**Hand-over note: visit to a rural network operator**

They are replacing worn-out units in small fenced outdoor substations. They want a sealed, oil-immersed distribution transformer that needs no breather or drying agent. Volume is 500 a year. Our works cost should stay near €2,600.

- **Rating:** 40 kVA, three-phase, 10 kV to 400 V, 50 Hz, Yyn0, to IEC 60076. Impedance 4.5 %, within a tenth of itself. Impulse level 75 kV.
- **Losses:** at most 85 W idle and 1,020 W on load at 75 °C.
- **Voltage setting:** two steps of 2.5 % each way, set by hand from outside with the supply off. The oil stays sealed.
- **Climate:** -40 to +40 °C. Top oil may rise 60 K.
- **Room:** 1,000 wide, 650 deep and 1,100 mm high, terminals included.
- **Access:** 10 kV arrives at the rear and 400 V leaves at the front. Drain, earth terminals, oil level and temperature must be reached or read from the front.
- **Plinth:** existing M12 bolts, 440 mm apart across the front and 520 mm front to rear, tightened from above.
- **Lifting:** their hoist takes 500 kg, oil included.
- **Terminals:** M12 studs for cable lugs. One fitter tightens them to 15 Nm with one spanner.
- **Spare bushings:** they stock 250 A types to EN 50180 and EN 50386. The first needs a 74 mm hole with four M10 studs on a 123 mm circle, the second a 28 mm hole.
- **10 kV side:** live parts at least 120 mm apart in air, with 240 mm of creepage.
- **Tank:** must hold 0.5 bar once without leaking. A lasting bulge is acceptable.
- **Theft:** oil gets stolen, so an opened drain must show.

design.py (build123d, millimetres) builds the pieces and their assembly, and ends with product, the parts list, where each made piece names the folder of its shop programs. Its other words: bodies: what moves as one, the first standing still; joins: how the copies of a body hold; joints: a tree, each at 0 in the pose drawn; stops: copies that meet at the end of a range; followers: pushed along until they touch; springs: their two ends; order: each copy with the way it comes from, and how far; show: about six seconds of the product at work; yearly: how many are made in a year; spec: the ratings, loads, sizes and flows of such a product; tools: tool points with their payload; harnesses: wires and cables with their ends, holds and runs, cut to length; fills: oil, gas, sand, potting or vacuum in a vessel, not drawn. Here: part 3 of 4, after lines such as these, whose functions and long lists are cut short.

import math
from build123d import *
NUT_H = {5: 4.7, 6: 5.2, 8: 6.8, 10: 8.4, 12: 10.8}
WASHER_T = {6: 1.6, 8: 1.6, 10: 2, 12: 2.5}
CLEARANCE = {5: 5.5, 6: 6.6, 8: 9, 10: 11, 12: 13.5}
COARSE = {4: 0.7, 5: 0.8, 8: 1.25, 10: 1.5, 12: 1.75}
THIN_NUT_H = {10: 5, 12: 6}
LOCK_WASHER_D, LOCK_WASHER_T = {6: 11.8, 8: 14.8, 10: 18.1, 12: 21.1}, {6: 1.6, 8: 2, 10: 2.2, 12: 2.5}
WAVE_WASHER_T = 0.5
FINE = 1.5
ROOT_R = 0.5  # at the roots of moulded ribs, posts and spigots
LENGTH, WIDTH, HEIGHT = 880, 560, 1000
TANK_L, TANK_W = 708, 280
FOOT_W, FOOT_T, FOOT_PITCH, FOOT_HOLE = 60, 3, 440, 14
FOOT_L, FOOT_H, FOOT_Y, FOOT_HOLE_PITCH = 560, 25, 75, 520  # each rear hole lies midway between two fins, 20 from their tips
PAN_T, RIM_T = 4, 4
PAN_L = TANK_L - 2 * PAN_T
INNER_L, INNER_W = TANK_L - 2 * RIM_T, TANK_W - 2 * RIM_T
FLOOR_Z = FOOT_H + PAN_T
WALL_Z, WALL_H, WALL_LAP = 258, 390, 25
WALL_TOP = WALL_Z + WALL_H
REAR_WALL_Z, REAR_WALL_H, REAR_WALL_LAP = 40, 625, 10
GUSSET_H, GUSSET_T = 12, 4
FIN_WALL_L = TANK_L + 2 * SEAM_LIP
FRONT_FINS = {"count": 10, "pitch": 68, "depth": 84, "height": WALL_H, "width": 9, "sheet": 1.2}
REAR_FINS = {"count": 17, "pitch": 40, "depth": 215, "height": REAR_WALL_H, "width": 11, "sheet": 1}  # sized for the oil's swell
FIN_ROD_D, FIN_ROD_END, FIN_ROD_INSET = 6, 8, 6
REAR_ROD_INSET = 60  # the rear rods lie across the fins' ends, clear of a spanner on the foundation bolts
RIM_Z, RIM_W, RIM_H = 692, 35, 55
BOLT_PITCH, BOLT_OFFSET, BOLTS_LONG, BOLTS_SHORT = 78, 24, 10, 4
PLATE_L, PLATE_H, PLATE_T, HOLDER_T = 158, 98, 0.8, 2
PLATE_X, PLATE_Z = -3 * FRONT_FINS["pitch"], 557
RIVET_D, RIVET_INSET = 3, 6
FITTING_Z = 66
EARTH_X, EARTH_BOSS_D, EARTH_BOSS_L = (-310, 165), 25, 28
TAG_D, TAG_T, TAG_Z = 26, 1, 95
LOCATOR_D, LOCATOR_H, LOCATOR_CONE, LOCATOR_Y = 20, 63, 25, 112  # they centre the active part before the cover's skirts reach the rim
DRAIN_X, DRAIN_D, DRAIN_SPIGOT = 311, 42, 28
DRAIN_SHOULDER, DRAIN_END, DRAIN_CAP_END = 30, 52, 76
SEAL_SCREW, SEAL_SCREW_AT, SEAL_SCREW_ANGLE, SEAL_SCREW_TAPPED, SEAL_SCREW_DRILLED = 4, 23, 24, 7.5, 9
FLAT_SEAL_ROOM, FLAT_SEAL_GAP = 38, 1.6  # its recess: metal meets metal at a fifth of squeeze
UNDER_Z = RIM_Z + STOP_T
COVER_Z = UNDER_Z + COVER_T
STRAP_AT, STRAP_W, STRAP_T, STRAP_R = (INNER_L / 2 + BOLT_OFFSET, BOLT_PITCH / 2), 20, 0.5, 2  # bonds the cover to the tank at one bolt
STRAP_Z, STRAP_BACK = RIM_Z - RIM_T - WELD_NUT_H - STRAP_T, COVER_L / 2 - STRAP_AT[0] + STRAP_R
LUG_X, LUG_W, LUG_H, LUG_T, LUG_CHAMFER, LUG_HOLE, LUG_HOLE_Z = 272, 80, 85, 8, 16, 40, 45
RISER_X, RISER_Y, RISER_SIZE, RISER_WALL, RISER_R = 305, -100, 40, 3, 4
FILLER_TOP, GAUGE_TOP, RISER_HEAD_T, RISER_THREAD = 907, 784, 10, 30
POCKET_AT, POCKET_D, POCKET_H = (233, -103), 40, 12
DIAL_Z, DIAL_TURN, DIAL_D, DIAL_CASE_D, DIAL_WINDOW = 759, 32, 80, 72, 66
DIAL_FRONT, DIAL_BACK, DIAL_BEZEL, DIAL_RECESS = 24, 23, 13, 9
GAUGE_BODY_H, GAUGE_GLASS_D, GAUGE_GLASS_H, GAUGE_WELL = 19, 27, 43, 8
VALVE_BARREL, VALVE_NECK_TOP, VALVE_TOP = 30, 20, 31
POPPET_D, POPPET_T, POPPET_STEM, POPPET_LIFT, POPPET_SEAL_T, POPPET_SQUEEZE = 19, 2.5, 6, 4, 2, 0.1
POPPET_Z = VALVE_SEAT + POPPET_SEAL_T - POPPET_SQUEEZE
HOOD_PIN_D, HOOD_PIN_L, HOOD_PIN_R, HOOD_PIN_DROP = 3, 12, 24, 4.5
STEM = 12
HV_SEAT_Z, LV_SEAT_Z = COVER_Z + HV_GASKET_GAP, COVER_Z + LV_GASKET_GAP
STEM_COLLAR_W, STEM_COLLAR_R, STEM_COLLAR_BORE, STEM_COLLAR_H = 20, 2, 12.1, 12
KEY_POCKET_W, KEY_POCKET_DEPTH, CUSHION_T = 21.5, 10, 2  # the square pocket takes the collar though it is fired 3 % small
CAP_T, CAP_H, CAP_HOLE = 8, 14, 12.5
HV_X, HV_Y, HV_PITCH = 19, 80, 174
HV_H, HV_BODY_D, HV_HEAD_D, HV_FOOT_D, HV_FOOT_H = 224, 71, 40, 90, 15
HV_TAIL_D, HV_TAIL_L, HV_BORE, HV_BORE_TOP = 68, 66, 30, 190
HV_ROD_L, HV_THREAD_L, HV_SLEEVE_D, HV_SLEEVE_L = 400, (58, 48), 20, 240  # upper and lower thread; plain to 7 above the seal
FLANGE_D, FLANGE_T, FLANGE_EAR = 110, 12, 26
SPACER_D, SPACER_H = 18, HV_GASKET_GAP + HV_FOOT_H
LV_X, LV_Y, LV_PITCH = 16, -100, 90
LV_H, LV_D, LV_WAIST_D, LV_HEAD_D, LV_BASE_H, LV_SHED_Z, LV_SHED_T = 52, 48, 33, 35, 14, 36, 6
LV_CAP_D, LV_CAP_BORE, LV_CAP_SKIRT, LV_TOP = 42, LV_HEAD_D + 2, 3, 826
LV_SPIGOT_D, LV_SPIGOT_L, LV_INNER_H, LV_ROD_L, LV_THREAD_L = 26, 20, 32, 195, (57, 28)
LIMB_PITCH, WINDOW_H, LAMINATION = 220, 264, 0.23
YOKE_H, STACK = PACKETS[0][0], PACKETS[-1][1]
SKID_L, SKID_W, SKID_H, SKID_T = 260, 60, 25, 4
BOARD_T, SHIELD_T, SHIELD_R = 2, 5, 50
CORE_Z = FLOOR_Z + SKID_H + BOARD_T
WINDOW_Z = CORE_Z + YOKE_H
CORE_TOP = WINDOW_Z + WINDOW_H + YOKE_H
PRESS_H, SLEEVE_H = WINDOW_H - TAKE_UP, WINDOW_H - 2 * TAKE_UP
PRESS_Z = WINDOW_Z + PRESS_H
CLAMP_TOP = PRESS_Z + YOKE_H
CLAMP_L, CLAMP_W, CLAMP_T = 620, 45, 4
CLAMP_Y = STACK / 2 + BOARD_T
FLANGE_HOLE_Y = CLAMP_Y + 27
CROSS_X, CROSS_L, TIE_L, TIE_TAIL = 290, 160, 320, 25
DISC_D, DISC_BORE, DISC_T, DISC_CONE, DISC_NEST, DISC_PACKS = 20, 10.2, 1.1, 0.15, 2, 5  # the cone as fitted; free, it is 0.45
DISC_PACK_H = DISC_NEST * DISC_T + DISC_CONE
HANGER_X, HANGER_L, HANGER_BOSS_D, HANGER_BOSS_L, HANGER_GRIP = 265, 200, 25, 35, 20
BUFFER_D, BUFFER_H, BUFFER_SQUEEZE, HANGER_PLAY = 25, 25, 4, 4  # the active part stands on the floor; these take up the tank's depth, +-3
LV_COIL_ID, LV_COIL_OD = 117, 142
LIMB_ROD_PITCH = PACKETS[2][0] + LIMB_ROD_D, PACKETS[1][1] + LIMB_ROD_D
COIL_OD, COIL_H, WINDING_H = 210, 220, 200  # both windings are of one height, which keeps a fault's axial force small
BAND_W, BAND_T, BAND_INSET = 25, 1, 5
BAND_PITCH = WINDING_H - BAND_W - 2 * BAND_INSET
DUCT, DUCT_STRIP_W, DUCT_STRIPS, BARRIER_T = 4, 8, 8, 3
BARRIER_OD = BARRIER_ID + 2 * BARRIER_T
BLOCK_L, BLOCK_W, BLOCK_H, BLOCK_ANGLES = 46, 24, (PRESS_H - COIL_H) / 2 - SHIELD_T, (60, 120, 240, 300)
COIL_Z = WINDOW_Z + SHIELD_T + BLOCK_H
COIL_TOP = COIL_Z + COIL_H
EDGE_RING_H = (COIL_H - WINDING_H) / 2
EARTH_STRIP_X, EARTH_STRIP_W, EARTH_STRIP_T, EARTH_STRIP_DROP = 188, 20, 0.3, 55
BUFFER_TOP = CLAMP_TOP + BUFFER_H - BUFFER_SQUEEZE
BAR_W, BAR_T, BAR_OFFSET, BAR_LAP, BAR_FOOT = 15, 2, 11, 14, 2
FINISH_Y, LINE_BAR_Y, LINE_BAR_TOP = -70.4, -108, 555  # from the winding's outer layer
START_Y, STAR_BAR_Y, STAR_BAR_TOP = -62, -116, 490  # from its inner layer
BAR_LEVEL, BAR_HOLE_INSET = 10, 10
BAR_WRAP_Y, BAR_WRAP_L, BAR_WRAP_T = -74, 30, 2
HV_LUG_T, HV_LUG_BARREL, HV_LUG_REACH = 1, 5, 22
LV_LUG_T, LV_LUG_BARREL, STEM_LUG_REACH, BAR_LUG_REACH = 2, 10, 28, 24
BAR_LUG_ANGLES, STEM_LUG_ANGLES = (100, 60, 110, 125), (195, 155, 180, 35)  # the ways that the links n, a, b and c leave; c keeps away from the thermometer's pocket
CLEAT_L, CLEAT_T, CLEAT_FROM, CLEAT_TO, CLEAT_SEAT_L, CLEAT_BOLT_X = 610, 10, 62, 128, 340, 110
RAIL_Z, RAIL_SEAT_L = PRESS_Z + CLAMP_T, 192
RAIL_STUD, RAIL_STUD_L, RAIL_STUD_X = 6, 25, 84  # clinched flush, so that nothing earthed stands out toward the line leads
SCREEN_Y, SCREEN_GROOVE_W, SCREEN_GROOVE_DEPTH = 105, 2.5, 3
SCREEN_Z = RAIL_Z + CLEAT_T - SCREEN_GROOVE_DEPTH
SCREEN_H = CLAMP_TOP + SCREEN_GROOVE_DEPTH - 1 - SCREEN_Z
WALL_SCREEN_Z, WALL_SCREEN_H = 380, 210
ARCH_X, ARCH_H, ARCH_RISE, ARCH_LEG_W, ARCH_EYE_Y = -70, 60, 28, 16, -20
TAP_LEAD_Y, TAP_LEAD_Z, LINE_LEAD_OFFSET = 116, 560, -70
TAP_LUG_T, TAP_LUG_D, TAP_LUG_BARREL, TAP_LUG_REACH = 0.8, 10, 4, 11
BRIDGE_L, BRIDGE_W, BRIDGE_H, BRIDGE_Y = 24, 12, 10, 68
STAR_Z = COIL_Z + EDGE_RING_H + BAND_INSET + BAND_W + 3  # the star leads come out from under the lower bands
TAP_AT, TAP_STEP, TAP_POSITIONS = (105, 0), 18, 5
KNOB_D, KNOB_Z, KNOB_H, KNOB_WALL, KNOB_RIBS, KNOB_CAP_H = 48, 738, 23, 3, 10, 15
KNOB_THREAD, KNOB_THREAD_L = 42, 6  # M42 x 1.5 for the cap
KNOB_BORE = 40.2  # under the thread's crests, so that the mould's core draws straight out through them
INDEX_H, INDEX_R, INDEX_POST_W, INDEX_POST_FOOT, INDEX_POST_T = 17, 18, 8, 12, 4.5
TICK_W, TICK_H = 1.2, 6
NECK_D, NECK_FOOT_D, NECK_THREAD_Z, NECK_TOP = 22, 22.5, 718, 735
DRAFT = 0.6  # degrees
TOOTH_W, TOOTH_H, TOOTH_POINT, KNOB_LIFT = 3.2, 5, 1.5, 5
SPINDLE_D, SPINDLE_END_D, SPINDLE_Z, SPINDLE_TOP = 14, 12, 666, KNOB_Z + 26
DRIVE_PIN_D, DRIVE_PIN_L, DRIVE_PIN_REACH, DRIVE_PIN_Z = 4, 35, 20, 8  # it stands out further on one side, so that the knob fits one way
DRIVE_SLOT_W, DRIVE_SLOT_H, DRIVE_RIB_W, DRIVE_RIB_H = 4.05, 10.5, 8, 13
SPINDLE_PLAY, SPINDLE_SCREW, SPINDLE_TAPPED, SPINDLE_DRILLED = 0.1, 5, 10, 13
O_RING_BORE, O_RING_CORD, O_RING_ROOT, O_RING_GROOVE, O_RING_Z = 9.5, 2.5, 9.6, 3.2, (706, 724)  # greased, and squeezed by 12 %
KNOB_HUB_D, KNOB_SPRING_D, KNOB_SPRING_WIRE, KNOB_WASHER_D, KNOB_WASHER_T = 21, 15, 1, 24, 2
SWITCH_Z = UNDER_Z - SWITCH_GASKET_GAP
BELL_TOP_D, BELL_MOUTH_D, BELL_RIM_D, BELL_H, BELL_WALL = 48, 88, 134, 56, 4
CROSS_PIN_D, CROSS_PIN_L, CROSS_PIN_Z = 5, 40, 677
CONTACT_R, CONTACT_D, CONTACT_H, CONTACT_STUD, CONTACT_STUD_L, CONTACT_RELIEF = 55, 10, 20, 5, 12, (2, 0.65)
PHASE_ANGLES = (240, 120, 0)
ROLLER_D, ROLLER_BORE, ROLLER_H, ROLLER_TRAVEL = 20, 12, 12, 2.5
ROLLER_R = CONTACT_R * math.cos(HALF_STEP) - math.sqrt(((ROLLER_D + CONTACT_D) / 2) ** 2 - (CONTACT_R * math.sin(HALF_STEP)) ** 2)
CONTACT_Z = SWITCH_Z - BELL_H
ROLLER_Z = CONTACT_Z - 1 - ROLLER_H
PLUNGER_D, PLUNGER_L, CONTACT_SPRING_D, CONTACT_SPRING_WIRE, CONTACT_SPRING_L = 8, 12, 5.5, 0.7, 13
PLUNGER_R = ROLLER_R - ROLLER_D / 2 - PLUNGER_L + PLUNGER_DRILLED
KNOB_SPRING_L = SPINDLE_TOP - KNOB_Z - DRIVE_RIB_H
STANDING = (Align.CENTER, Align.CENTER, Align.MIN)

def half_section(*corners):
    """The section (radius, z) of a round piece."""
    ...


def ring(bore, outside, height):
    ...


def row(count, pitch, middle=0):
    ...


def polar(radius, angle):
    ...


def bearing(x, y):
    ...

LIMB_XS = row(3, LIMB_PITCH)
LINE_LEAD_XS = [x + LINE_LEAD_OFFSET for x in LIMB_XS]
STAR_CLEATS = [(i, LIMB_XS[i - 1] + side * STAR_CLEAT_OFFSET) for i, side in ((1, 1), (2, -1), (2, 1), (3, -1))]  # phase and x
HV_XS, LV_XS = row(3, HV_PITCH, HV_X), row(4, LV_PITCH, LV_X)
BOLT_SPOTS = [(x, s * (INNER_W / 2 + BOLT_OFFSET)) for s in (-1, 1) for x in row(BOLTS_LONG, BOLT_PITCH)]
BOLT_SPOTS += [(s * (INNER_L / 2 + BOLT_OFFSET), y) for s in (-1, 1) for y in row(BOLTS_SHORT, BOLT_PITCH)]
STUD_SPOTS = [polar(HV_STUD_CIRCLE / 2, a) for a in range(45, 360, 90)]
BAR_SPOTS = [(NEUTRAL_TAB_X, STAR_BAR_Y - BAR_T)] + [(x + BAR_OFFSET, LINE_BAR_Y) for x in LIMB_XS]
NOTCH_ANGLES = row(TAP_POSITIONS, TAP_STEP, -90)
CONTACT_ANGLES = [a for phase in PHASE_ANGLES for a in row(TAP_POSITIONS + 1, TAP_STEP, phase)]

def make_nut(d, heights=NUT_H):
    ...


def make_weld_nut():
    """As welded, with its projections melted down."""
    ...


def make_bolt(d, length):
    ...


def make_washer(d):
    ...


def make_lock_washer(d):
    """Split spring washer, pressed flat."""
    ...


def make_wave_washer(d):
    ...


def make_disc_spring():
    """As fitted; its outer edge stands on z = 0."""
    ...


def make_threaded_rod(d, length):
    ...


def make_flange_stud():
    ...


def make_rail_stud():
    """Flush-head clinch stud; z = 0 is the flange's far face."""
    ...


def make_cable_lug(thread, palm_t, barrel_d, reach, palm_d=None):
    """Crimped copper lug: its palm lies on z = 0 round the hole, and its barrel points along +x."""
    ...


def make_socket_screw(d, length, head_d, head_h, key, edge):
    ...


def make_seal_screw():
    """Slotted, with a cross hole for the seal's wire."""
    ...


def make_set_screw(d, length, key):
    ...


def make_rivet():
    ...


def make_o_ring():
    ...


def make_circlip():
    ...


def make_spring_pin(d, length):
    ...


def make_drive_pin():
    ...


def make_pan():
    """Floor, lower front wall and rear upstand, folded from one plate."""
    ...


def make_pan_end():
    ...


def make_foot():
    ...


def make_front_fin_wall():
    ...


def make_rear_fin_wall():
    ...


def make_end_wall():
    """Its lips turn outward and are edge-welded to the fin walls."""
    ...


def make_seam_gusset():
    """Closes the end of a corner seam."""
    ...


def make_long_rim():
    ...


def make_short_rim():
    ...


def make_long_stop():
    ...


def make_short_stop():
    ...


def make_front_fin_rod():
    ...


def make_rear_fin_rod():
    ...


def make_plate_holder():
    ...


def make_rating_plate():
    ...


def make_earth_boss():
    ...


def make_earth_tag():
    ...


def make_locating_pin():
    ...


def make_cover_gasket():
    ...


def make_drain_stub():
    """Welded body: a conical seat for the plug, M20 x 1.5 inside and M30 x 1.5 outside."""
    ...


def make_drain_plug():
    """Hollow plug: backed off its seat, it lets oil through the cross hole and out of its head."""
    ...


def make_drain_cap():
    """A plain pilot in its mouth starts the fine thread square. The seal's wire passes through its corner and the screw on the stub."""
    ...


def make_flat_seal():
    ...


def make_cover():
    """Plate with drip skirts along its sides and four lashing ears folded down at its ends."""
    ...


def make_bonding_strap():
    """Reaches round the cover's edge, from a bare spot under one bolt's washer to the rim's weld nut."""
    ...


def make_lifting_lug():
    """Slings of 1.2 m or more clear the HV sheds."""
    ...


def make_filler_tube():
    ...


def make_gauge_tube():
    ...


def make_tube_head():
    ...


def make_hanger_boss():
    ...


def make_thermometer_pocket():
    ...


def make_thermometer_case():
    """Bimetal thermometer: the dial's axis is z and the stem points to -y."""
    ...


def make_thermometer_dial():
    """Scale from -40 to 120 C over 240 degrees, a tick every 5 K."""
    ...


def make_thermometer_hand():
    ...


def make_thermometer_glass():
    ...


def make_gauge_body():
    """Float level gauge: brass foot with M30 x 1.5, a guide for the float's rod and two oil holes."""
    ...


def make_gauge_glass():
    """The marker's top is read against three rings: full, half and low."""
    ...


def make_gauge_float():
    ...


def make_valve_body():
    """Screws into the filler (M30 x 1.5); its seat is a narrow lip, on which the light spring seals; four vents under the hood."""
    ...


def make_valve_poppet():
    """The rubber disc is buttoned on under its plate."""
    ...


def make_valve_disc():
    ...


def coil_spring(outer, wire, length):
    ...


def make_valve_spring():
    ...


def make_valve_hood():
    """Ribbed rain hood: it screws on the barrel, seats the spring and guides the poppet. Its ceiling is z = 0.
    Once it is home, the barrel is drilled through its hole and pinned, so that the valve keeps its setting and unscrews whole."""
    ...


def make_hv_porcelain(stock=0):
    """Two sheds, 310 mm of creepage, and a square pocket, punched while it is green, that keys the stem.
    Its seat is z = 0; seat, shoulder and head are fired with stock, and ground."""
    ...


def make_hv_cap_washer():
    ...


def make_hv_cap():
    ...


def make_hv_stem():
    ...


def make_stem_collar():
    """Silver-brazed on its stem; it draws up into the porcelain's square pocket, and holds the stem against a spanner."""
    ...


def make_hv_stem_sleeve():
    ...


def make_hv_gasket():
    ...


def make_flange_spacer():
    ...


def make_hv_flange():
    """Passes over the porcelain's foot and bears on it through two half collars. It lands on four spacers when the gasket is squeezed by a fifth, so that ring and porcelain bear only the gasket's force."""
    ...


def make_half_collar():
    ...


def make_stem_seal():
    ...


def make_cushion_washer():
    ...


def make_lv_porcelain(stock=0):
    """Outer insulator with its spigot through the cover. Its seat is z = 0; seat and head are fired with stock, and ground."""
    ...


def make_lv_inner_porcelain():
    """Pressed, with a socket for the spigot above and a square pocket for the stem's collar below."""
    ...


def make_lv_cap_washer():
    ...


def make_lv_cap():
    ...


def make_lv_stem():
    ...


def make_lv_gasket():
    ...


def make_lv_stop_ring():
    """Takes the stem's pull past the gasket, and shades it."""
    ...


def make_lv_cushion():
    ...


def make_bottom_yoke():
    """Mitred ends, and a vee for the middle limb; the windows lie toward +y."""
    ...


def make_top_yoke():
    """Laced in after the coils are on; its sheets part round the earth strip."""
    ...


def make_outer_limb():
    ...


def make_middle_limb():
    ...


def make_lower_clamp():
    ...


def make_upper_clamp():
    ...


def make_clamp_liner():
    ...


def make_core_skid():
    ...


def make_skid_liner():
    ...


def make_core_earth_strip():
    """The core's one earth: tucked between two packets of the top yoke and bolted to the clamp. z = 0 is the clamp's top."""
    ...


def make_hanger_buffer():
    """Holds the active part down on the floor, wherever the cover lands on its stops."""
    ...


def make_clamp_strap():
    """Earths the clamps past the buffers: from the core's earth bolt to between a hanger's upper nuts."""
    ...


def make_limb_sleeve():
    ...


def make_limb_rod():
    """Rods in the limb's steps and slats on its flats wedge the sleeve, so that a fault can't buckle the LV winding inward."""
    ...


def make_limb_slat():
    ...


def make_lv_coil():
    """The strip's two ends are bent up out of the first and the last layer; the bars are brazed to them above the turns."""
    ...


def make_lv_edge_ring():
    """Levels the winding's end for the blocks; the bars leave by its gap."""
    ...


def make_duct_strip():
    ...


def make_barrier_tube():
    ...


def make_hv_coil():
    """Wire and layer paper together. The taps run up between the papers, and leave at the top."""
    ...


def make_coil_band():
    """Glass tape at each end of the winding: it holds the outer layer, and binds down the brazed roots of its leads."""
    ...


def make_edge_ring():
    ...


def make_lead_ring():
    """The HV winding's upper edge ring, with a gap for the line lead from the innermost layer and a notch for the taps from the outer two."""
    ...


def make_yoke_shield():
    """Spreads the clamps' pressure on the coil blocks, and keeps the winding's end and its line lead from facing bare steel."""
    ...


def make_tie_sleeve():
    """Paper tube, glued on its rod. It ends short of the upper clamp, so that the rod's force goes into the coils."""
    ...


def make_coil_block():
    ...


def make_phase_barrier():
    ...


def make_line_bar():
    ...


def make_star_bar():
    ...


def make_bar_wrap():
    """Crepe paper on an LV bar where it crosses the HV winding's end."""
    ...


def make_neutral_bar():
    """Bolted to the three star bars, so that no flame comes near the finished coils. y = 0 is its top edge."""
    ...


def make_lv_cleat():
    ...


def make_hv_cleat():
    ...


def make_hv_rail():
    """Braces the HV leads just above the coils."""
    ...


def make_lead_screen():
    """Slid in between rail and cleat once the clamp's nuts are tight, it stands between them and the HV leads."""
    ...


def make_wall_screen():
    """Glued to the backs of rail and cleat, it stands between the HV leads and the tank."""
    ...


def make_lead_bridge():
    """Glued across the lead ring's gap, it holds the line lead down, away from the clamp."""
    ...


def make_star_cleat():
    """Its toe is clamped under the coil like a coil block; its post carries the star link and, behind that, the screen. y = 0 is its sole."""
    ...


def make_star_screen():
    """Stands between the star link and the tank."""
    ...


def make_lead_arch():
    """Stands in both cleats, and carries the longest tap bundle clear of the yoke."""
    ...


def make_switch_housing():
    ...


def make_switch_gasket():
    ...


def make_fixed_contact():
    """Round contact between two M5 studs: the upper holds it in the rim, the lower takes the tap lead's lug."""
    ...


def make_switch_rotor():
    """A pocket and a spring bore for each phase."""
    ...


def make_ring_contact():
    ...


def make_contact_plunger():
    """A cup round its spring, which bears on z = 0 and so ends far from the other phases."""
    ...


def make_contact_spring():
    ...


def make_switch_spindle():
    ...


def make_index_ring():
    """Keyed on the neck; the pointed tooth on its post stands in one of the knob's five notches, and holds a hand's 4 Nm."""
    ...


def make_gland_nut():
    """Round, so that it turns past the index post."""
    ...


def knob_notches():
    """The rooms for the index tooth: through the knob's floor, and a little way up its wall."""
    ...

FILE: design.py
def make_tap_knob():
    """With the transformer dead, it is lifted off the index tooth against its spring, turned, and let down on the next tap; a tick stands over the post at each.
    A hollow rib across its floor slides on the spindle's drive pin."""
    r, hub, hub_top = KNOB_D / 2, KNOB_HUB_D / 2, SPINDLE_TOP - KNOB_Z - KNOB_LIFT
    eye, cup, pin_middle = SPINDLE_END_D / 2 + 0.1, KNOB_SPRING_D / 2 + 0.7, DRIVE_PIN_REACH - DRIVE_PIN_L / 2
    tapped, bore, thread_from = KNOB_THREAD / 2, KNOB_BORE / 2, KNOB_H - KNOB_THREAD_L - FINE
    with BuildPart() as knob:
        revolve(half_section((0, 0), (r - 0.8, 0, 2), (r - 0.4, KNOB_H), (tapped + ROOT_R, KNOB_H), (tapped, KNOB_H - ROOT_R), (tapped, thread_from), (bore, thread_from), (bore - 0.2, KNOB_WALL, 0.4),
                             (hub, KNOB_WALL, 0.8), (hub - 0.3, hub_top), (0, hub_top)), Axis.Z)
        with Locations((0, 0, TICK_H + 1)), PolarLocations(r - 1, KNOB_RIBS, 180 / KNOB_RIBS):
            Cone(1.1, 1.4, KNOB_H - TICK_H - 1, align=STANDING)
        fillet(knob.edges(Select.NEW).filter_by_position(Axis.Z, 0, KNOB_H - 1), ROOT_R)
        with BuildSketch(Plane.XY.offset(DRIVE_RIB_H)):
            with Locations((pin_middle, 0)):
                RectangleRounded(DRIVE_PIN_L + 4.5, DRIVE_RIB_W, 1)
        extrude(amount=KNOB_WALL - DRIVE_RIB_H, taper=-DRAFT)
        with BuildSketch(Plane.XY.offset(DRIVE_SLOT_H)):
            with Locations((pin_middle, 0)):
                RectangleRounded(DRIVE_PIN_L + 1.5, DRIVE_SLOT_W, ROOT_R)
        extrude(amount=-DRIVE_SLOT_H, taper=-DRAFT, mode=Mode.SUBTRACT)
        revolve(half_section((0, 0), (eye + 0.15, 0), (eye, DRIVE_RIB_H), (cup, DRIVE_RIB_H, ROOT_R), (cup + 0.1, hub_top), (0, hub_top)), Axis.Z, mode=Mode.SUBTRACT)
        with Locations(*[polar(r - 0.6, a) for a in NOTCH_ANGLES]):
            Cone(TICK_W / 2 + 0.2, TICK_W / 2, TICK_H, align=STANDING, mode=Mode.SUBTRACT)
        add(knob_notches(), mode=Mode.SUBTRACT)
    return knob.part


def make_knob_cap():
    """Screws into the knob, and keeps rain off the spring."""
    r, spigot, wall = KNOB_D / 2 - 0.4, KNOB_THREAD / 2, 2.5
    with BuildPart() as cap:
        revolve(half_section((0, KNOB_CAP_H), (r - 0.3, KNOB_CAP_H, 5), (r, 0), (spigot, 0, ROOT_R), (spigot, -KNOB_THREAD_L), (spigot - 1.8, -KNOB_THREAD_L),
                             (spigot - 2, KNOB_CAP_H - wall, 2), (0, KNOB_CAP_H - wall)), Axis.Z)
    return cap.part


def make_knob_spring():
    return coil_spring(KNOB_SPRING_D, KNOB_SPRING_WIRE, KNOB_SPRING_L)


def make_knob_washer():
    return ring(CLEARANCE[5], KNOB_WASHER_D, KNOB_WASHER_T)


# ================================================================ places
SIDES = (-1, 1)
TWICE = (Rot(Z=180), Rot(Z=0))
FRONT, REAR, RIGHT, OVER = Rot(X=90), Rot(X=-90), Rot(Y=90), Rot(X=180)  # they turn a piece's z to -y, +y, +x and -z
NUT, WASHER = NUT_H[STEM], WASHER_T[STEM]
DRAIN = Pos(DRAIN_X, -TANK_W / 2, FITTING_Z) * FRONT
EARTHS = [Pos(x, -TANK_W / 2, FITTING_Z) * FRONT for x in EARTH_X]
STRAP = Pos(*STRAP_AT, STRAP_Z)
BOLT_SEATS = [Pos(*spot, COVER_Z + (STRAP_T if spot == STRAP_AT else 0)) for spot in BOLT_SPOTS]
PLATE = Pos(PLATE_X, -TANK_W / 2 - FRONT_FINS["depth"], PLATE_Z) * FRONT
FRONT_RODS = [Pos(0, -(TANK_W + FIN_ROD_D) / 2 - FRONT_FINS["depth"], z) * RIGHT for z in (WALL_Z + FIN_ROD_INSET, WALL_TOP - FIN_ROD_INSET)]
REAR_RODS = [Pos(0, TANK_W / 2 + REAR_FINS["depth"] - REAR_ROD_INSET, z) * RIGHT for z in row(2, REAR_WALL_H + FIN_ROD_D, REAR_WALL_Z + REAR_WALL_H / 2)]
VALVE, GAUGE = Pos(-RISER_X, RISER_Y, FILLER_TOP), Pos(RISER_X, RISER_Y, GAUGE_TOP)
POCKET = Pos(*POCKET_AT, COVER_Z) * Rot(Z=-90)
DIAL = Pos(*POCKET_AT, DIAL_Z) * Rot(Z=DIAL_TURN) * FRONT
TAP = Pos(*TAP_AT)
PHASES = [TAP * Rot(Z=a) for a in PHASE_ANGLES]
CONTACTS = [TAP * Rot(Z=a) * Pos(CONTACT_R, 0, CONTACT_Z) for a in CONTACT_ANGLES]
TAP_LUGS = [p * Pos(Z=-CONTACT_H) * Rot(Z=180) * OVER for p in CONTACTS]
HV, LV = [Pos(x, HV_Y) for x in HV_XS], [Pos(x, LV_Y) for x in LV_XS]
HV_STUDS = [p * Pos(*spot) for p in HV for spot in STUD_SPOTS]
FLANGE_Z = COVER_Z + SPACER_H
HEADS = [p * Pos(Z=HV_SEAT_Z + HV_H) for p in HV] + [p * Pos(Z=LV_SEAT_Z + LV_H) for p in LV]
CAP_NUT_TOP = CAP_H + THIN_NUT_H[STEM]
LUG_SEAT = CAP_NUT_TOP + NUT + WASHER  # the cable's lug goes between the two terminal washers
HV_BEARING_Z = HV_SEAT_Z + HV_BORE_TOP - CUSHION_T
LV_INNER_Z = UNDER_Z - CUSHION_T - LV_INNER_H
LV_BEARING_Z = LV_INNER_Z + KEY_POCKET_DEPTH - CUSHION_T
BEARINGS = [p * Pos(Z=HV_BEARING_Z) for p in HV] + [p * Pos(Z=LV_BEARING_Z) for p in LV]
HV_SLEEVE_Z = HV_BEARING_Z - STEM_COLLAR_H - HV_SLEEVE_L
HV_LUG_Z, LV_LUG_Z = HV_SLEEVE_Z - NUT - 2 * WASHER, LV_BEARING_Z - STEM_COLLAR_H - WASHER
OVER_LUGS = [p * Pos(Z=HV_LUG_Z) for p in HV] + [p * Pos(Z=LV_LUG_Z) for p in LV]
UNDER_LUGS = [p * Pos(Z=HV_LUG_Z - HV_LUG_T) * OVER for p in HV] + [p * Pos(Z=LV_LUG_Z - LV_LUG_T) * OVER for p in LV]
LIMBS = [Pos(x, 0) for x in LIMB_XS]
LOW_YOKE_Z, TOP_YOKE_Z, CORE_MID = CORE_Z + YOKE_H / 2, CORE_TOP - YOKE_H / 2, (CORE_Z + CORE_TOP) / 2
TOP_CLAMP_Z, COIL_MID, SLEEVE_MID = PRESS_Z + YOKE_H / 2, COIL_Z + COIL_H / 2, WINDOW_Z + SLEEVE_H / 2
CROSSES = [Pos(x, 0, z) for z in (LOW_YOKE_Z, TOP_CLAMP_Z) for x in (-CROSS_X, CROSS_X)]
CROSS_SEATS = [p * way * Pos(Z=CLAMP_Y + CLAMP_T) for p in CROSSES for way in (FRONT, REAR)]
SKID_BOLTS, TIES, HANGERS, CLEAT_BOLTS = ([Pos(sx * x, sy * FLANGE_HOLE_Y) for sy in SIDES for sx in SIDES] for x in (LIMB_PITCH, LIMB_PITCH / 2, HANGER_X, CLEAT_BOLT_X))
TIE_SEATS = [p * end for end in (Pos(Z=WINDOW_Z - CLAMP_T) * OVER, Pos(Z=PRESS_Z + CLAMP_T + DISC_PACKS * DISC_PACK_H)) for p in TIES]
DISC_WAYS = Pos(), Pos(Z=DISC_T + DISC_CONE) * OVER
TIE_DISCS = [p * Pos(Z=PRESS_Z + CLAMP_T + n * DISC_PACK_H + k * DISC_T) * DISC_WAYS[n % 2] for n in range(DISC_PACKS) for k in range(DISC_NEST) for p in TIES]
HANGER_SEATS = [p * end for end in (Pos(Z=BUFFER_TOP), Pos(Z=CLAMP_TOP - CLAMP_T - HANGER_PLAY) * OVER) for p in HANGERS]
JAM_SEATS = [p * Pos(Z=WASHER + NUT + STRAP_T * (n == len(HANGERS))) for n, p in enumerate(HANGER_SEATS, 1)]
CORE_EARTH = Pos(EARTH_STRIP_X, FLANGE_HOLE_Y)
CLAMP_SCREWS = [p * Pos(Z=CLAMP_TOP + CLEAT_T) for p in CLEAT_BOLTS] + [CORE_EARTH * Pos(Z=CLAMP_TOP + EARTH_STRIP_T + STRAP_T)]
CLAMP_NUTS = [p * Pos(Z=CLAMP_TOP - CLAMP_T) * OVER for p in [*CLEAT_BOLTS, CORE_EARTH]]
RAIL_STUDS = [Pos(s * RAIL_STUD_X, FLANGE_HOLE_Y) for s in SIDES]
BAR_JOINTS = [Pos(*spot, LINE_BAR_TOP - BAR_HOLE_INSET) * FRONT for spot in BAR_SPOTS]
BAR_JOINTS += [Pos(x - BAR_OFFSET, STAR_BAR_Y, STAR_BAR_TOP - BAR_HOLE_INSET) * FRONT for x in LIMB_XS]
BAR_LUGS = [p * Pos(Z=BAR_T / 2) * Rot(Z=a) for p, a in zip(BAR_JOINTS, BAR_LUG_ANGLES)]
STEM_LUGS = [p * Rot(Z=a) * OVER for p, a in zip(OVER_LUGS[3:], STEM_LUG_ANGLES)]
HV_LUGS = [p * Rot(Z=bearing(lead - stem, TAP_LEAD_Y - HV_Y)) * OVER for p, lead, stem in zip(OVER_LUGS, LINE_LEAD_XS, HV_XS)]
LIMB_STEPS = [Pos(x, y, SLEEVE_MID) for x in row(2, LIMB_ROD_PITCH[0]) for y in row(2, LIMB_ROD_PITCH[1])]
COIL_ENDS = [p * Pos(Z=z) for z in (COIL_Z, COIL_TOP - EDGE_RING_H) for p in LIMBS]
STRIP_ANGLES = row(DUCT_STRIPS, 360 / DUCT_STRIPS)

if __name__ == "__main__":
    nut = {d: make_nut(d) for d in NUT_H}
    washer = {d: make_washer(d) for d in WASHER_T}
    lock_washer = {d: make_lock_washer(d) for d in LOCK_WASHER_T}

    def at(places, piece):
        return [place * piece for place in places]

    assembly = Compound(children=[
        Pos(Z=FOOT_H) * make_pan(),  # Pan-1
        *at([t * Pos(PAN_L / 2, 0, FOOT_H) * Plane.YZ.location for t in TWICE], make_pan_end()),  # Pan end
        *at([Pos(x, FOOT_Y) for x in row(2, FOOT_PITCH)], make_foot()),  # Foot
        *at([Pos(s * LIMB_PITCH, s * LOCATOR_Y, FLOOR_Z) for s in SIDES], make_locating_pin()),  # Locating pin
        Rot(Z=180) * Pos(-FIN_WALL_L / 2, TANK_W / 2, WALL_Z) * make_front_fin_wall(),  # Front fin wall-1
        Pos(-FIN_WALL_L / 2, TANK_W / 2, REAR_WALL_Z) * make_rear_fin_wall(),  # Rear fin wall-1
        *at([t * Pos(TANK_L / 2, 0, WALL_Z) for t in TWICE], make_end_wall()),  # End wall
        *at([t * Pos(TANK_L / 2, s * (TANK_W - GUSSET_T) / 2) * end for end in (Pos(Z=WALL_Z) * REAR, Pos(Z=WALL_TOP) * FRONT) for t in TWICE for s in SIDES], make_seam_gusset()),  # Seam gusset
        *at([t * Pos(0, INNER_W / 2, RIM_Z) for t in TWICE], make_long_rim()),  # Long rim
        *at([t * Pos(INNER_L / 2, 0, RIM_Z) * Rot(Z=-90) for t in TWICE], make_short_rim()),  # Short rim

        *at([t * Pos(0, INNER_W / 2 + BOLT_OFFSET, RIM_Z) for t in TWICE], make_long_stop()),  # Long stop
        *at([t * Pos(INNER_L / 2 + BOLT_OFFSET, 0, RIM_Z) * Rot(Z=90) for t in TWICE], make_short_stop()),  # Short stop
        *at(FRONT_RODS, make_front_fin_rod()),  # Front fin rod
        *at(REAR_RODS, make_rear_fin_rod()),  # Rear fin rod
        PLATE * make_plate_holder(),  # Plate holder-1
        PLATE * Pos(Z=HOLDER_T) * make_rating_plate(),  # Rating plate-1
        *at([PLATE * Pos(x, y, HOLDER_T + PLATE_T) for x in row(2, PLATE_L - 2 * RIVET_INSET) for y in row(2, PLATE_H - 2 * RIVET_INSET)], make_rivet()),  # Plate rivet
        *at(EARTHS, make_earth_boss()),  # Earth boss
        *at([p * Pos(0, TAG_Z - FITTING_Z) for p in EARTHS], make_earth_tag()),  # Earth tag
        *at([p * Pos(Z=EARTH_BOSS_L) for p in EARTHS], washer[12]),  # Earth washer
        *at([p * Pos(Z=EARTH_BOSS_L + WASHER) for p in EARTHS], lock_washer[12]),  # Earth lock washer
        *at([p * Pos(Z=EARTH_BOSS_L + WASHER + LOCK_WASHER_T[12]) for p in EARTHS], make_bolt(12, 20)),  # Earth bolt
        DRAIN * Rot(Z=SEAL_SCREW_ANGLE) * make_drain_stub(),  # Drain stub-1
        DRAIN * make_drain_plug(),  # Drain plug-1
        DRAIN * Rot(Z=SEAL_SCREW_ANGLE) * Pos(Z=DRAIN_SHOULDER) * make_drain_cap(),  # Drain cap-1
        DRAIN * Rot(Z=SEAL_SCREW_ANGLE) * Pos(DRAIN_D / 2, 0, SEAL_SCREW_AT) * RIGHT * make_seal_screw(),  # Tamper screw-1
        *at([DRAIN * Pos(Z=DRAIN_SHOULDER), VALVE * Pos(Z=-FLAT_SEAL_GAP), GAUGE * Pos(Z=-FLAT_SEAL_GAP)], make_flat_seal()),  # Flat seal
        Pos(Z=RIM_Z) * make_cover_gasket(),  # Cover gasket-1

        Pos(Z=UNDER_Z) * make_cover(),  # Cover-1
        *at([p * Pos(Z=WASHER_T[8]) for p in BOLT_SEATS], make_bolt(8, 35)),  # Cover bolt
        *at(BOLT_SEATS, washer[8]),  # Cover washer
        *at([Pos(*spot, RIM_Z - RIM_T) * OVER for spot in BOLT_SPOTS], make_weld_nut()),  # Cover nut
        STRAP * make_bonding_strap(),  # Bonding strap-1
        STRAP * OVER * lock_washer[8],  # Strap lock washer-1
        STRAP * OVER * Pos(Z=LOCK_WASHER_T[8]) * nut[8],  # Strap nut-1
        *at([t * Pos(LUG_X, LUG_T / 2, COVER_Z) * FRONT for t in TWICE], make_lifting_lug()),  # Lifting lug
        Pos(-RISER_X, RISER_Y, COVER_Z) * make_filler_tube(),  # Filler tube-1
        Pos(RISER_X, RISER_Y, COVER_Z) * make_gauge_tube(),  # Gauge tube-1
        *at([p * Pos(Z=-RISER_HEAD_T) for p in (VALVE, GAUGE)], make_tube_head()),  # Tube head
        *at([p * Pos(Z=UNDER_Z) * OVER for p in HANGERS], make_hanger_boss()),  # Hanger boss
        VALVE * make_valve_body(),  # Valve body-1
        VALVE * Pos(Z=POPPET_Z - POPPET_SEAL_T) * make_valve_disc(),  # Valve disc-1
        VALVE * Pos(Z=POPPET_Z) * make_valve_poppet(),  # Valve poppet-1
        VALVE * Pos(Z=POPPET_Z + POPPET_T) * make_valve_spring(),  # Valve spring-1
        VALVE * Pos(Z=VALVE_TOP) * make_valve_hood(),  # Valve hood-1
        VALVE * Pos(0, HOOD_PIN_R, VALVE_TOP - HOOD_PIN_DROP) * REAR * make_spring_pin(HOOD_PIN_D, HOOD_PIN_L),  # Hood pin-1
        GAUGE * make_gauge_body(),  # Gauge body-1
        GAUGE * Pos(Z=GAUGE_BODY_H) * make_gauge_glass(),  # Gauge glass-1
        GAUGE * make_gauge_float(),  # Gauge float-1
        POCKET * make_thermometer_pocket(),  # Thermometer pocket-1
        POCKET * Pos(POCKET_D / 2, 0, POCKET_H / 2) * RIGHT * make_set_screw(5, 16, 2.5),  # Pocket screw-1
        DIAL * make_thermometer_case(),  # Thermometer case-1
        DIAL * Pos(Z=DIAL_FRONT - DIAL_RECESS) * make_thermometer_dial(),  # Thermometer dial-1
        DIAL * Pos(Z=DIAL_FRONT - DIAL_RECESS + 1) * make_thermometer_hand(),  # Thermometer hand-1
        DIAL * Pos(Z=DIAL_FRONT - 1.5) * make_thermometer_glass(),  # Thermometer glass-1

        *at([p * Pos(Z=COVER_Z) for p in HV], make_hv_gasket()),  # HV gasket
        *at([p * Pos(Z=HV_SEAT_Z) for p in HV], make_hv_porcelain()),  # HV porcelain
        *at([p * Pos(Z=FLANGE_Z) for p in HV], make_hv_flange()),  # HV flange
        *at([p * Pos(Z=FLANGE_Z) * t for p in HV for t in TWICE], make_half_collar()),  # Half collar
        *at([p * Pos(Z=COVER_Z) for p in HV_STUDS], make_flange_stud()),  # Flange stud
        *at([p * Pos(Z=COVER_Z) for p in HV_STUDS], make_flange_spacer()),  # Flange spacer
        *at([p * Pos(Z=FLANGE_Z + FLANGE_T) for p in HV_STUDS], washer[10]),  # Flange washer
        *at([p * Pos(Z=FLANGE_Z + FLANGE_T + WASHER_T[10]) for p in HV_STUDS], lock_washer[10]),  # Flange lock washer
        *at([p * Pos(Z=FLANGE_Z + FLANGE_T + WASHER_T[10] + LOCK_WASHER_T[10]) for p in HV_STUDS], nut[10]),  # Flange nut
        *at([p * Pos(Z=HEIGHT) for p in HV], make_hv_stem()),  # HV stem
        *at([p * Pos(Z=HV_SLEEVE_Z) for p in HV], make_hv_stem_sleeve()),  # HV stem sleeve
        *at([p * Pos(Z=HV_SLEEVE_Z - WASHER) for p in HV], washer[12]),  # Sleeve washer
        *at([p * Pos(Z=HV_SLEEVE_Z - WASHER - NUT) for p in HV], nut[12]),  # Sleeve nut
        *at(HEADS[:3], make_hv_cap_washer()),  # HV cap washer
        *at(HEADS[:3], make_hv_cap()),  # HV cap
        *at([p * Pos(Z=COVER_Z) for p in LV], make_lv_gasket()),  # LV gasket
        *at([p * Pos(Z=COVER_Z) for p in LV], make_lv_stop_ring()),  # LV stop ring
        *at([p * Pos(Z=LV_SEAT_Z) for p in LV], make_lv_porcelain()),  # LV porcelain
        *at([p * Pos(Z=UNDER_Z - CUSHION_T) for p in LV], make_lv_cushion()),  # LV cushion
        *at([p * Pos(Z=LV_INNER_Z) for p in LV], make_lv_inner_porcelain()),  # LV inner porcelain
        *at([p * Pos(Z=LV_TOP) for p in LV], make_lv_stem()),  # LV stem
        *at(HEADS[3:], make_lv_cap_washer()),  # LV cap washer
        *at(HEADS[3:], make_lv_cap()),  # LV cap
        *at(HEADS, make_stem_seal()),  # Stem seal
        *at(BEARINGS, make_cushion_washer()),  # Cushion washer
        *at([p * Pos(Z=-STEM_COLLAR_H) for p in BEARINGS], make_stem_collar()),  # Stem collar
        *at([p * Pos(Z=CAP_H) for p in HEADS], make_nut(12, THIN_NUT_H)),  # Cap nut
        *at([p * Pos(Z=z) for z in (CAP_NUT_TOP, LUG_SEAT + WASHER) for p in HEADS], nut[12]),  # Terminal nut
        *at([p * Pos(Z=LUG_SEAT + z) for z in (-WASHER, 0) for p in HEADS], washer[12]),  # Terminal washer
        *at(OVER_LUGS + UNDER_LUGS, washer[12]),  # Lead washer
        *at([p * Pos(Z=WASHER) for p in UNDER_LUGS], lock_washer[12]),  # Lead lock washer
        *at([p * Pos(Z=WASHER + LOCK_WASHER_T[12]) for p in UNDER_LUGS], nut[12]),  # Lead nut

        *at([Pos(s * LIMB_PITCH, 0, FLOOR_Z) for s in SIDES], make_core_skid()),  # Core skid
        *at([Pos(s * LIMB_PITCH, 0, FLOOR_Z + SKID_H) for s in SIDES], make_skid_liner()),  # Skid liner
        Pos(Z=LOW_YOKE_Z) * FRONT * make_bottom_yoke(),  # Bottom yoke-1
        Pos(Z=TOP_YOKE_Z) * REAR * make_top_yoke(),  # Top yoke-1
        *at([t * Pos(LIMB_PITCH, 0, CORE_MID) * FRONT for t in TWICE], make_outer_limb()),  # Outer limb
        Pos(Z=CORE_MID) * FRONT * make_middle_limb(),  # Middle limb-1
        *at([t * Pos(0, CLAMP_Y, LOW_YOKE_Z) for t in TWICE], make_lower_clamp()),  # Lower clamp
        *at([t * Pos(0, CLAMP_Y, TOP_CLAMP_Z) * Rot(Y=180) for t in TWICE], make_upper_clamp()),  # Upper clamp
        *at([t * Pos(0, STACK / 2, z) * REAR for z in (LOW_YOKE_Z, TOP_CLAMP_Z) for t in TWICE], make_clamp_liner()),  # Clamp liner
        *at([p * FRONT * Pos(Z=CROSS_L / 2) for p in CROSSES], make_threaded_rod(12, CROSS_L)),  # Cross stud
        *at(CROSS_SEATS, washer[12]),  # Cross washer
        *at([p * Pos(Z=WASHER) for p in CROSS_SEATS], nut[12]),  # Cross nut
        *at([p * Pos(Z=WASHER + NUT) for p in CROSS_SEATS], make_nut(12, THIN_NUT_H)),  # Cross lock nut
        *at([p * Pos(Z=FLOOR_Z + SKID_H - SKID_T) * OVER for p in SKID_BOLTS], make_bolt(10, 25)),  # Skid bolt
        *at([p * Pos(Z=CORE_Z + CLAMP_T) for p in SKID_BOLTS], lock_washer[10]),  # Skid washer
        *at([p * Pos(Z=CORE_Z + CLAMP_T + LOCK_WASHER_T[10]) for p in SKID_BOLTS], nut[10]),  # Skid nut
        *at([p * Pos(Z=WINDOW_Z - TIE_TAIL + TIE_L) for p in TIES], make_threaded_rod(10, TIE_L)),  # Tie rod
        *at(TIE_DISCS, make_disc_spring()),  # Tie disc spring
        *at(TIE_SEATS, washer[10]),  # Tie washer
        *at([p * Pos(Z=WASHER_T[10]) for p in TIE_SEATS], nut[10]),  # Tie nut
        *at([p * Pos(Z=WASHER_T[10] + NUT_H[10]) for p in TIE_SEATS], make_nut(10, THIN_NUT_H)),  # Tie lock nut
        *at([p * Pos(Z=WINDOW_Z) for p in TIES], make_tie_sleeve()),  # Tie sleeve
        *at([p * Pos(Z=UNDER_Z - HANGER_BOSS_L + HANGER_GRIP) for p in HANGERS], make_threaded_rod(12, HANGER_L)),  # Hanger rod
        *at([p * Pos(Z=UNDER_Z - HANGER_BOSS_L - NUT) for p in HANGERS], nut[12]),  # Hanger lock nut
        *at(HANGER_SEATS, washer[12]),  # Hanger washer
        *at([p * Pos(Z=WASHER) for p in HANGER_SEATS], nut[12]),  # Hanger nut
        *at(JAM_SEATS, make_nut(12, THIN_NUT_H)),  # Hanger jam nut
        *at([p * Pos(Z=CLAMP_TOP - BUFFER_SQUEEZE / 2) for p in HANGERS], make_hanger_buffer()),  # Hanger buffer
        Pos(EARTH_STRIP_X, 0, CLAMP_TOP) * make_core_earth_strip(),  # Core earth strip-1
        CORE_EARTH * Pos(Z=CLAMP_TOP + EARTH_STRIP_T) * make_clamp_strap(),  # Clamp strap-1
        *at([p * Pos(Z=WINDOW_Z) for p in LIMBS], make_limb_sleeve()),  # Limb sleeve
        *at([p * step for p in LIMBS for step in LIMB_STEPS], make_limb_rod()),  # Limb rod
        *at([p * t * Pos(0, STACK / 2, SLEEVE_MID) * REAR for p in LIMBS for t in TWICE], make_limb_slat()),  # Limb slat
        *at([p * Pos(Z=COIL_Z + EDGE_RING_H) for p in LIMBS], make_lv_coil()),  # LV coil
        *at(COIL_ENDS, make_lv_edge_ring()),  # LV edge ring
        *at([p * Rot(Z=a) * Pos(0, d / 2, COIL_MID) * REAR for p in LIMBS for d in (LV_COIL_OD, BARRIER_OD) for a in STRIP_ANGLES], make_duct_strip()),  # Duct strip
        *at([p * Pos(Z=COIL_Z) for p in LIMBS], make_barrier_tube()),  # Barrier tube
        *at([p * Pos(Z=COIL_Z + EDGE_RING_H) for p in LIMBS], make_hv_coil()),  # HV coil
        *at([p * Pos(Z=z - BAND_W / 2) for p in LIMBS for z in row(2, BAND_PITCH, COIL_MID)], make_coil_band()),  # Coil band
        *at(COIL_ENDS[:3], make_edge_ring()),  # Edge ring
        *at(COIL_ENDS[3:], make_lead_ring()),  # Lead ring
        *at([p * Rot(Z=a) * Pos((COIL_OD - BLOCK_L) / 2, 0, z) for z in (COIL_Z - BLOCK_H, COIL_TOP) for p in LIMBS for a in BLOCK_ANGLES], make_coil_block()),  # Coil block
        *at([p * Pos(Z=z) for z in (WINDOW_Z, PRESS_Z - SHIELD_T) for p in LIMBS], make_yoke_shield()),  # Yoke shield
        *at([Pos(x - BOARD_T / 2, 0, COIL_MID) * Plane.YZ.location for x in row(2, LIMB_PITCH)], make_phase_barrier()),  # Phase barrier
        *at([Pos(x, 0, COIL_MID) * t * Pos(BOARD_T / 2, 0) * Plane.YZ.location for x in row(2, LIMB_PITCH) for t in TWICE], make_duct_strip()),  # Duct strip
        *at([p * Pos(BAR_OFFSET, 0, COIL_TOP) for p in LIMBS], make_line_bar()),  # Line bar
        *at([p * Pos(-BAR_OFFSET, 0, COIL_TOP) for p in LIMBS], make_star_bar()),  # Star bar
        *at([p * Pos(s * BAR_OFFSET, BAR_WRAP_Y, COIL_TOP + BAR_LEVEL) * FRONT for p in LIMBS for s in SIDES], make_bar_wrap()),  # Bar wrap
        Pos(0, STAR_BAR_Y - BAR_T / 2, STAR_BAR_TOP) * FRONT * make_neutral_bar(),  # Neutral bar-1
        *at([p * Pos(Z=BAR_T / 2 + LV_LUG_T + WASHER_T[6]) for p in BAR_JOINTS], make_bolt(6, 16)),  # Bar bolt
        *at([p * Pos(Z=z) for z in (BAR_T / 2 + LV_LUG_T, -BAR_T / 2 - WASHER_T[6]) for p in BAR_JOINTS], washer[6]),  # Bar washer
        *at([p * Pos(Z=-BAR_T / 2 - WASHER_T[6]) * OVER for p in BAR_JOINTS], lock_washer[6]),  # Bar lock washer
        *at([p * Pos(Z=-BAR_T / 2 - WASHER_T[6] - LOCK_WASHER_T[6]) * OVER for p in BAR_JOINTS], nut[6]),  # Bar nut
        *at(BAR_LUGS, make_cable_lug(6, LV_LUG_T, LV_LUG_BARREL, BAR_LUG_REACH)),  # Bar lug
        *at(STEM_LUGS, make_cable_lug(STEM, LV_LUG_T, LV_LUG_BARREL, STEM_LUG_REACH)),  # LV stem lug
        *at(HV_LUGS, make_cable_lug(STEM, HV_LUG_T, HV_LUG_BARREL, HV_LUG_REACH)),  # HV stem lug
        Pos(Z=CLAMP_TOP) * make_lv_cleat(),  # LV cleat-1
        Pos(Z=CLAMP_TOP) * make_hv_cleat(),  # HV cleat-1
        *at([p * Pos(Z=WASHER_T[8]) for p in CLAMP_SCREWS[:-1]], make_bolt(8, 30)),  # Cleat bolt
        CLAMP_SCREWS[-1] * Pos(Z=WASHER_T[8]) * make_bolt(8, 20),  # Core earth bolt-1
        *at(CLAMP_SCREWS, washer[8]),  # Cleat washer
        *at(CLAMP_NUTS, lock_washer[8]),  # Cleat lock washer
        *at([p * Pos(Z=LOCK_WASHER_T[8]) for p in CLAMP_NUTS], nut[8]),  # Cleat nut
        Pos(Z=RAIL_Z) * make_hv_rail(),  # HV rail-1
        *at([p * Pos(Z=PRESS_Z) for p in RAIL_STUDS], make_rail_stud()),  # Rail stud
        *at([p * Pos(Z=RAIL_Z + CLEAT_T) for p in RAIL_STUDS], washer[6]),  # Rail washer
        *at([p * Pos(Z=RAIL_Z + CLEAT_T + WASHER_T[6]) for p in RAIL_STUDS], lock_washer[6]),  # Rail lock washer
        *at([p * Pos(Z=RAIL_Z + CLEAT_T + WASHER_T[6] + LOCK_WASHER_T[6]) for p in RAIL_STUDS], nut[6]),  # Rail nut
        Pos(0, SCREEN_Y - SCREEN_GROOVE_W / 2, SCREEN_Z + SCREEN_H / 2) * REAR * make_lead_screen(),  # Lead screen-1
        Pos(0, CLEAT_TO, WALL_SCREEN_Z + WALL_SCREEN_H / 2) * REAR * make_wall_screen(),  # Wall screen-1
        Pos(ARCH_X - CLEAT_T / 2, 0, CLAMP_TOP) * Plane.YZ.location * make_lead_arch(),  # Lead arch-1
        *at([Pos(x, BRIDGE_Y, COIL_TOP) for x in LINE_LEAD_XS], make_lead_bridge()),  # Lead bridge
        *at([Pos(x - CLEAT_T / 2, 0, COIL_Z - BLOCK_H) * Plane.YZ.location for _, x in STAR_CLEATS], make_star_cleat()),  # Star cleat
        Pos(0, CLEAT_TO, STAR_Z) * REAR * make_star_screen(),  # Star screen-1

        TAP * Pos(Z=SWITCH_Z) * make_switch_housing(),  # Switch housing-1
        TAP * Pos(Z=SWITCH_Z) * make_switch_gasket(),  # Switch gasket-1
        *at(CONTACTS, make_fixed_contact()),  # Fixed contact
        *at([p * Pos(Z=BELL_WALL) for p in CONTACTS], make_wave_washer(CONTACT_STUD)),  # Contact washer
        *at([p * Pos(Z=BELL_WALL + WAVE_WASHER_T) for p in CONTACTS], nut[CONTACT_STUD]),  # Contact nut
        *at(TAP_LUGS, make_cable_lug(CONTACT_STUD, TAP_LUG_T, TAP_LUG_BARREL, TAP_LUG_REACH, TAP_LUG_D)),  # Tap lug
        *at([p * Pos(Z=TAP_LUG_T) for p in TAP_LUGS], make_wave_washer(CONTACT_STUD)),  # Tap washer
        *at([p * Pos(Z=TAP_LUG_T + WAVE_WASHER_T) for p in TAP_LUGS], nut[CONTACT_STUD]),  # Tap nut
        TAP * Pos(Z=ROLLER_Z) * make_switch_rotor(),  # Switch rotor-1
        *at([p * Pos(ROLLER_R, 0, ROLLER_Z) for p in PHASES], make_ring_contact()),  # Ring contact
        *at([p * Pos(PLUNGER_R, 0, ROLLER_Z + ROLLER_H / 2) * RIGHT for p in PHASES], make_contact_plunger()),  # Contact plunger
        *at([p * Pos(PLUNGER_R - CONTACT_SPRING_L, 0, ROLLER_Z + ROLLER_H / 2) * RIGHT for p in PHASES], make_contact_spring()),  # Contact spring
        TAP * Pos(Z=SPINDLE_Z) * make_switch_spindle(),  # Switch spindle-1
        TAP * Pos(CROSS_PIN_L / 2, 0, CROSS_PIN_Z) * RIGHT * Rot(Z=90) * make_spring_pin(CROSS_PIN_D, CROSS_PIN_L),  # Cross pin-1
        *at([TAP * Pos(Z=z) for z in O_RING_Z], make_o_ring()),  # Spindle O-ring
        TAP * Pos(Z=NECK_TOP) * make_circlip(),  # Spindle circlip-1
        TAP * Pos(Z=COVER_Z) * make_index_ring(),  # Index ring-1
        TAP * Pos(Z=COVER_Z + INDEX_H) * make_gland_nut(),  # Gland nut-1
        TAP * Pos(DRIVE_PIN_REACH - DRIVE_PIN_L, 0, KNOB_Z + DRIVE_PIN_Z) * RIGHT * make_drive_pin(),  # Drive pin-1
        TAP * Pos(Z=KNOB_Z) * make_tap_knob(),  # Tap knob-1
        TAP * Pos(Z=KNOB_Z + DRIVE_RIB_H) * make_knob_spring(),  # Knob spring-1
        TAP * Pos(Z=SPINDLE_TOP) * make_knob_washer(),  # Knob washer-1
        TAP * Pos(Z=SPINDLE_TOP + KNOB_WASHER_T) * make_wave_washer(SPINDLE_SCREW),  # Knob lock washer-1
        TAP * Pos(Z=SPINDLE_TOP + KNOB_WASHER_T + WAVE_WASHER_T) * make_socket_screw(5, 10, 9.5, 2.75, 3, 2.3),  # Knob screw-1
        TAP * Pos(Z=KNOB_Z + KNOB_H) * make_knob_cap(),  # Knob cap-1
    ])


# ================================================================ pieces
UP, DOWN, FORE, AFT, LEFTWARD, RIGHTWARD = [0, 0, 1], [0, 0, -1], [0, -1, 0], [0, 1, 0], [-1, 0, 0], [1, 0, 0]

TANK_GREY, COVER_GREY, PRIMER, GLAZE, BOARD = "#9da1a2 paint", "#bfc2c5 paint", "#7d3626 paint", "#1d1416 glaze", "#b78c55 pressboard"
STEEL, BRASS, NBR, CORE_STEEL = "mild steel S235", "brass C360", "rubber NBR", "grain-oriented electrical steel"
THERMOMETER, LEVEL_GAUGE = "bimetal dial thermometer 80 mm, -40 to 120 C, radial stem 8 mm", "float oil level gauge for sealed transformers, M30 x 1.5"


def made(material, finish, *names):
    return {name: {"folder": name.lower().replace(" ", "_"), "material": material, "finish": finish} for name in names}


def bought(kind, *names, **more):
    return {name: {"bought": kind, **more} for name in names}


def thread(male, d, start, end):
    start, end = ([0, 0, p] if isinstance(p, (int, float)) else p for p in (start, end))
    return {"male": male, "d": d, "pitch": COARSE.get(d, FINE), "from": start, "to": end}
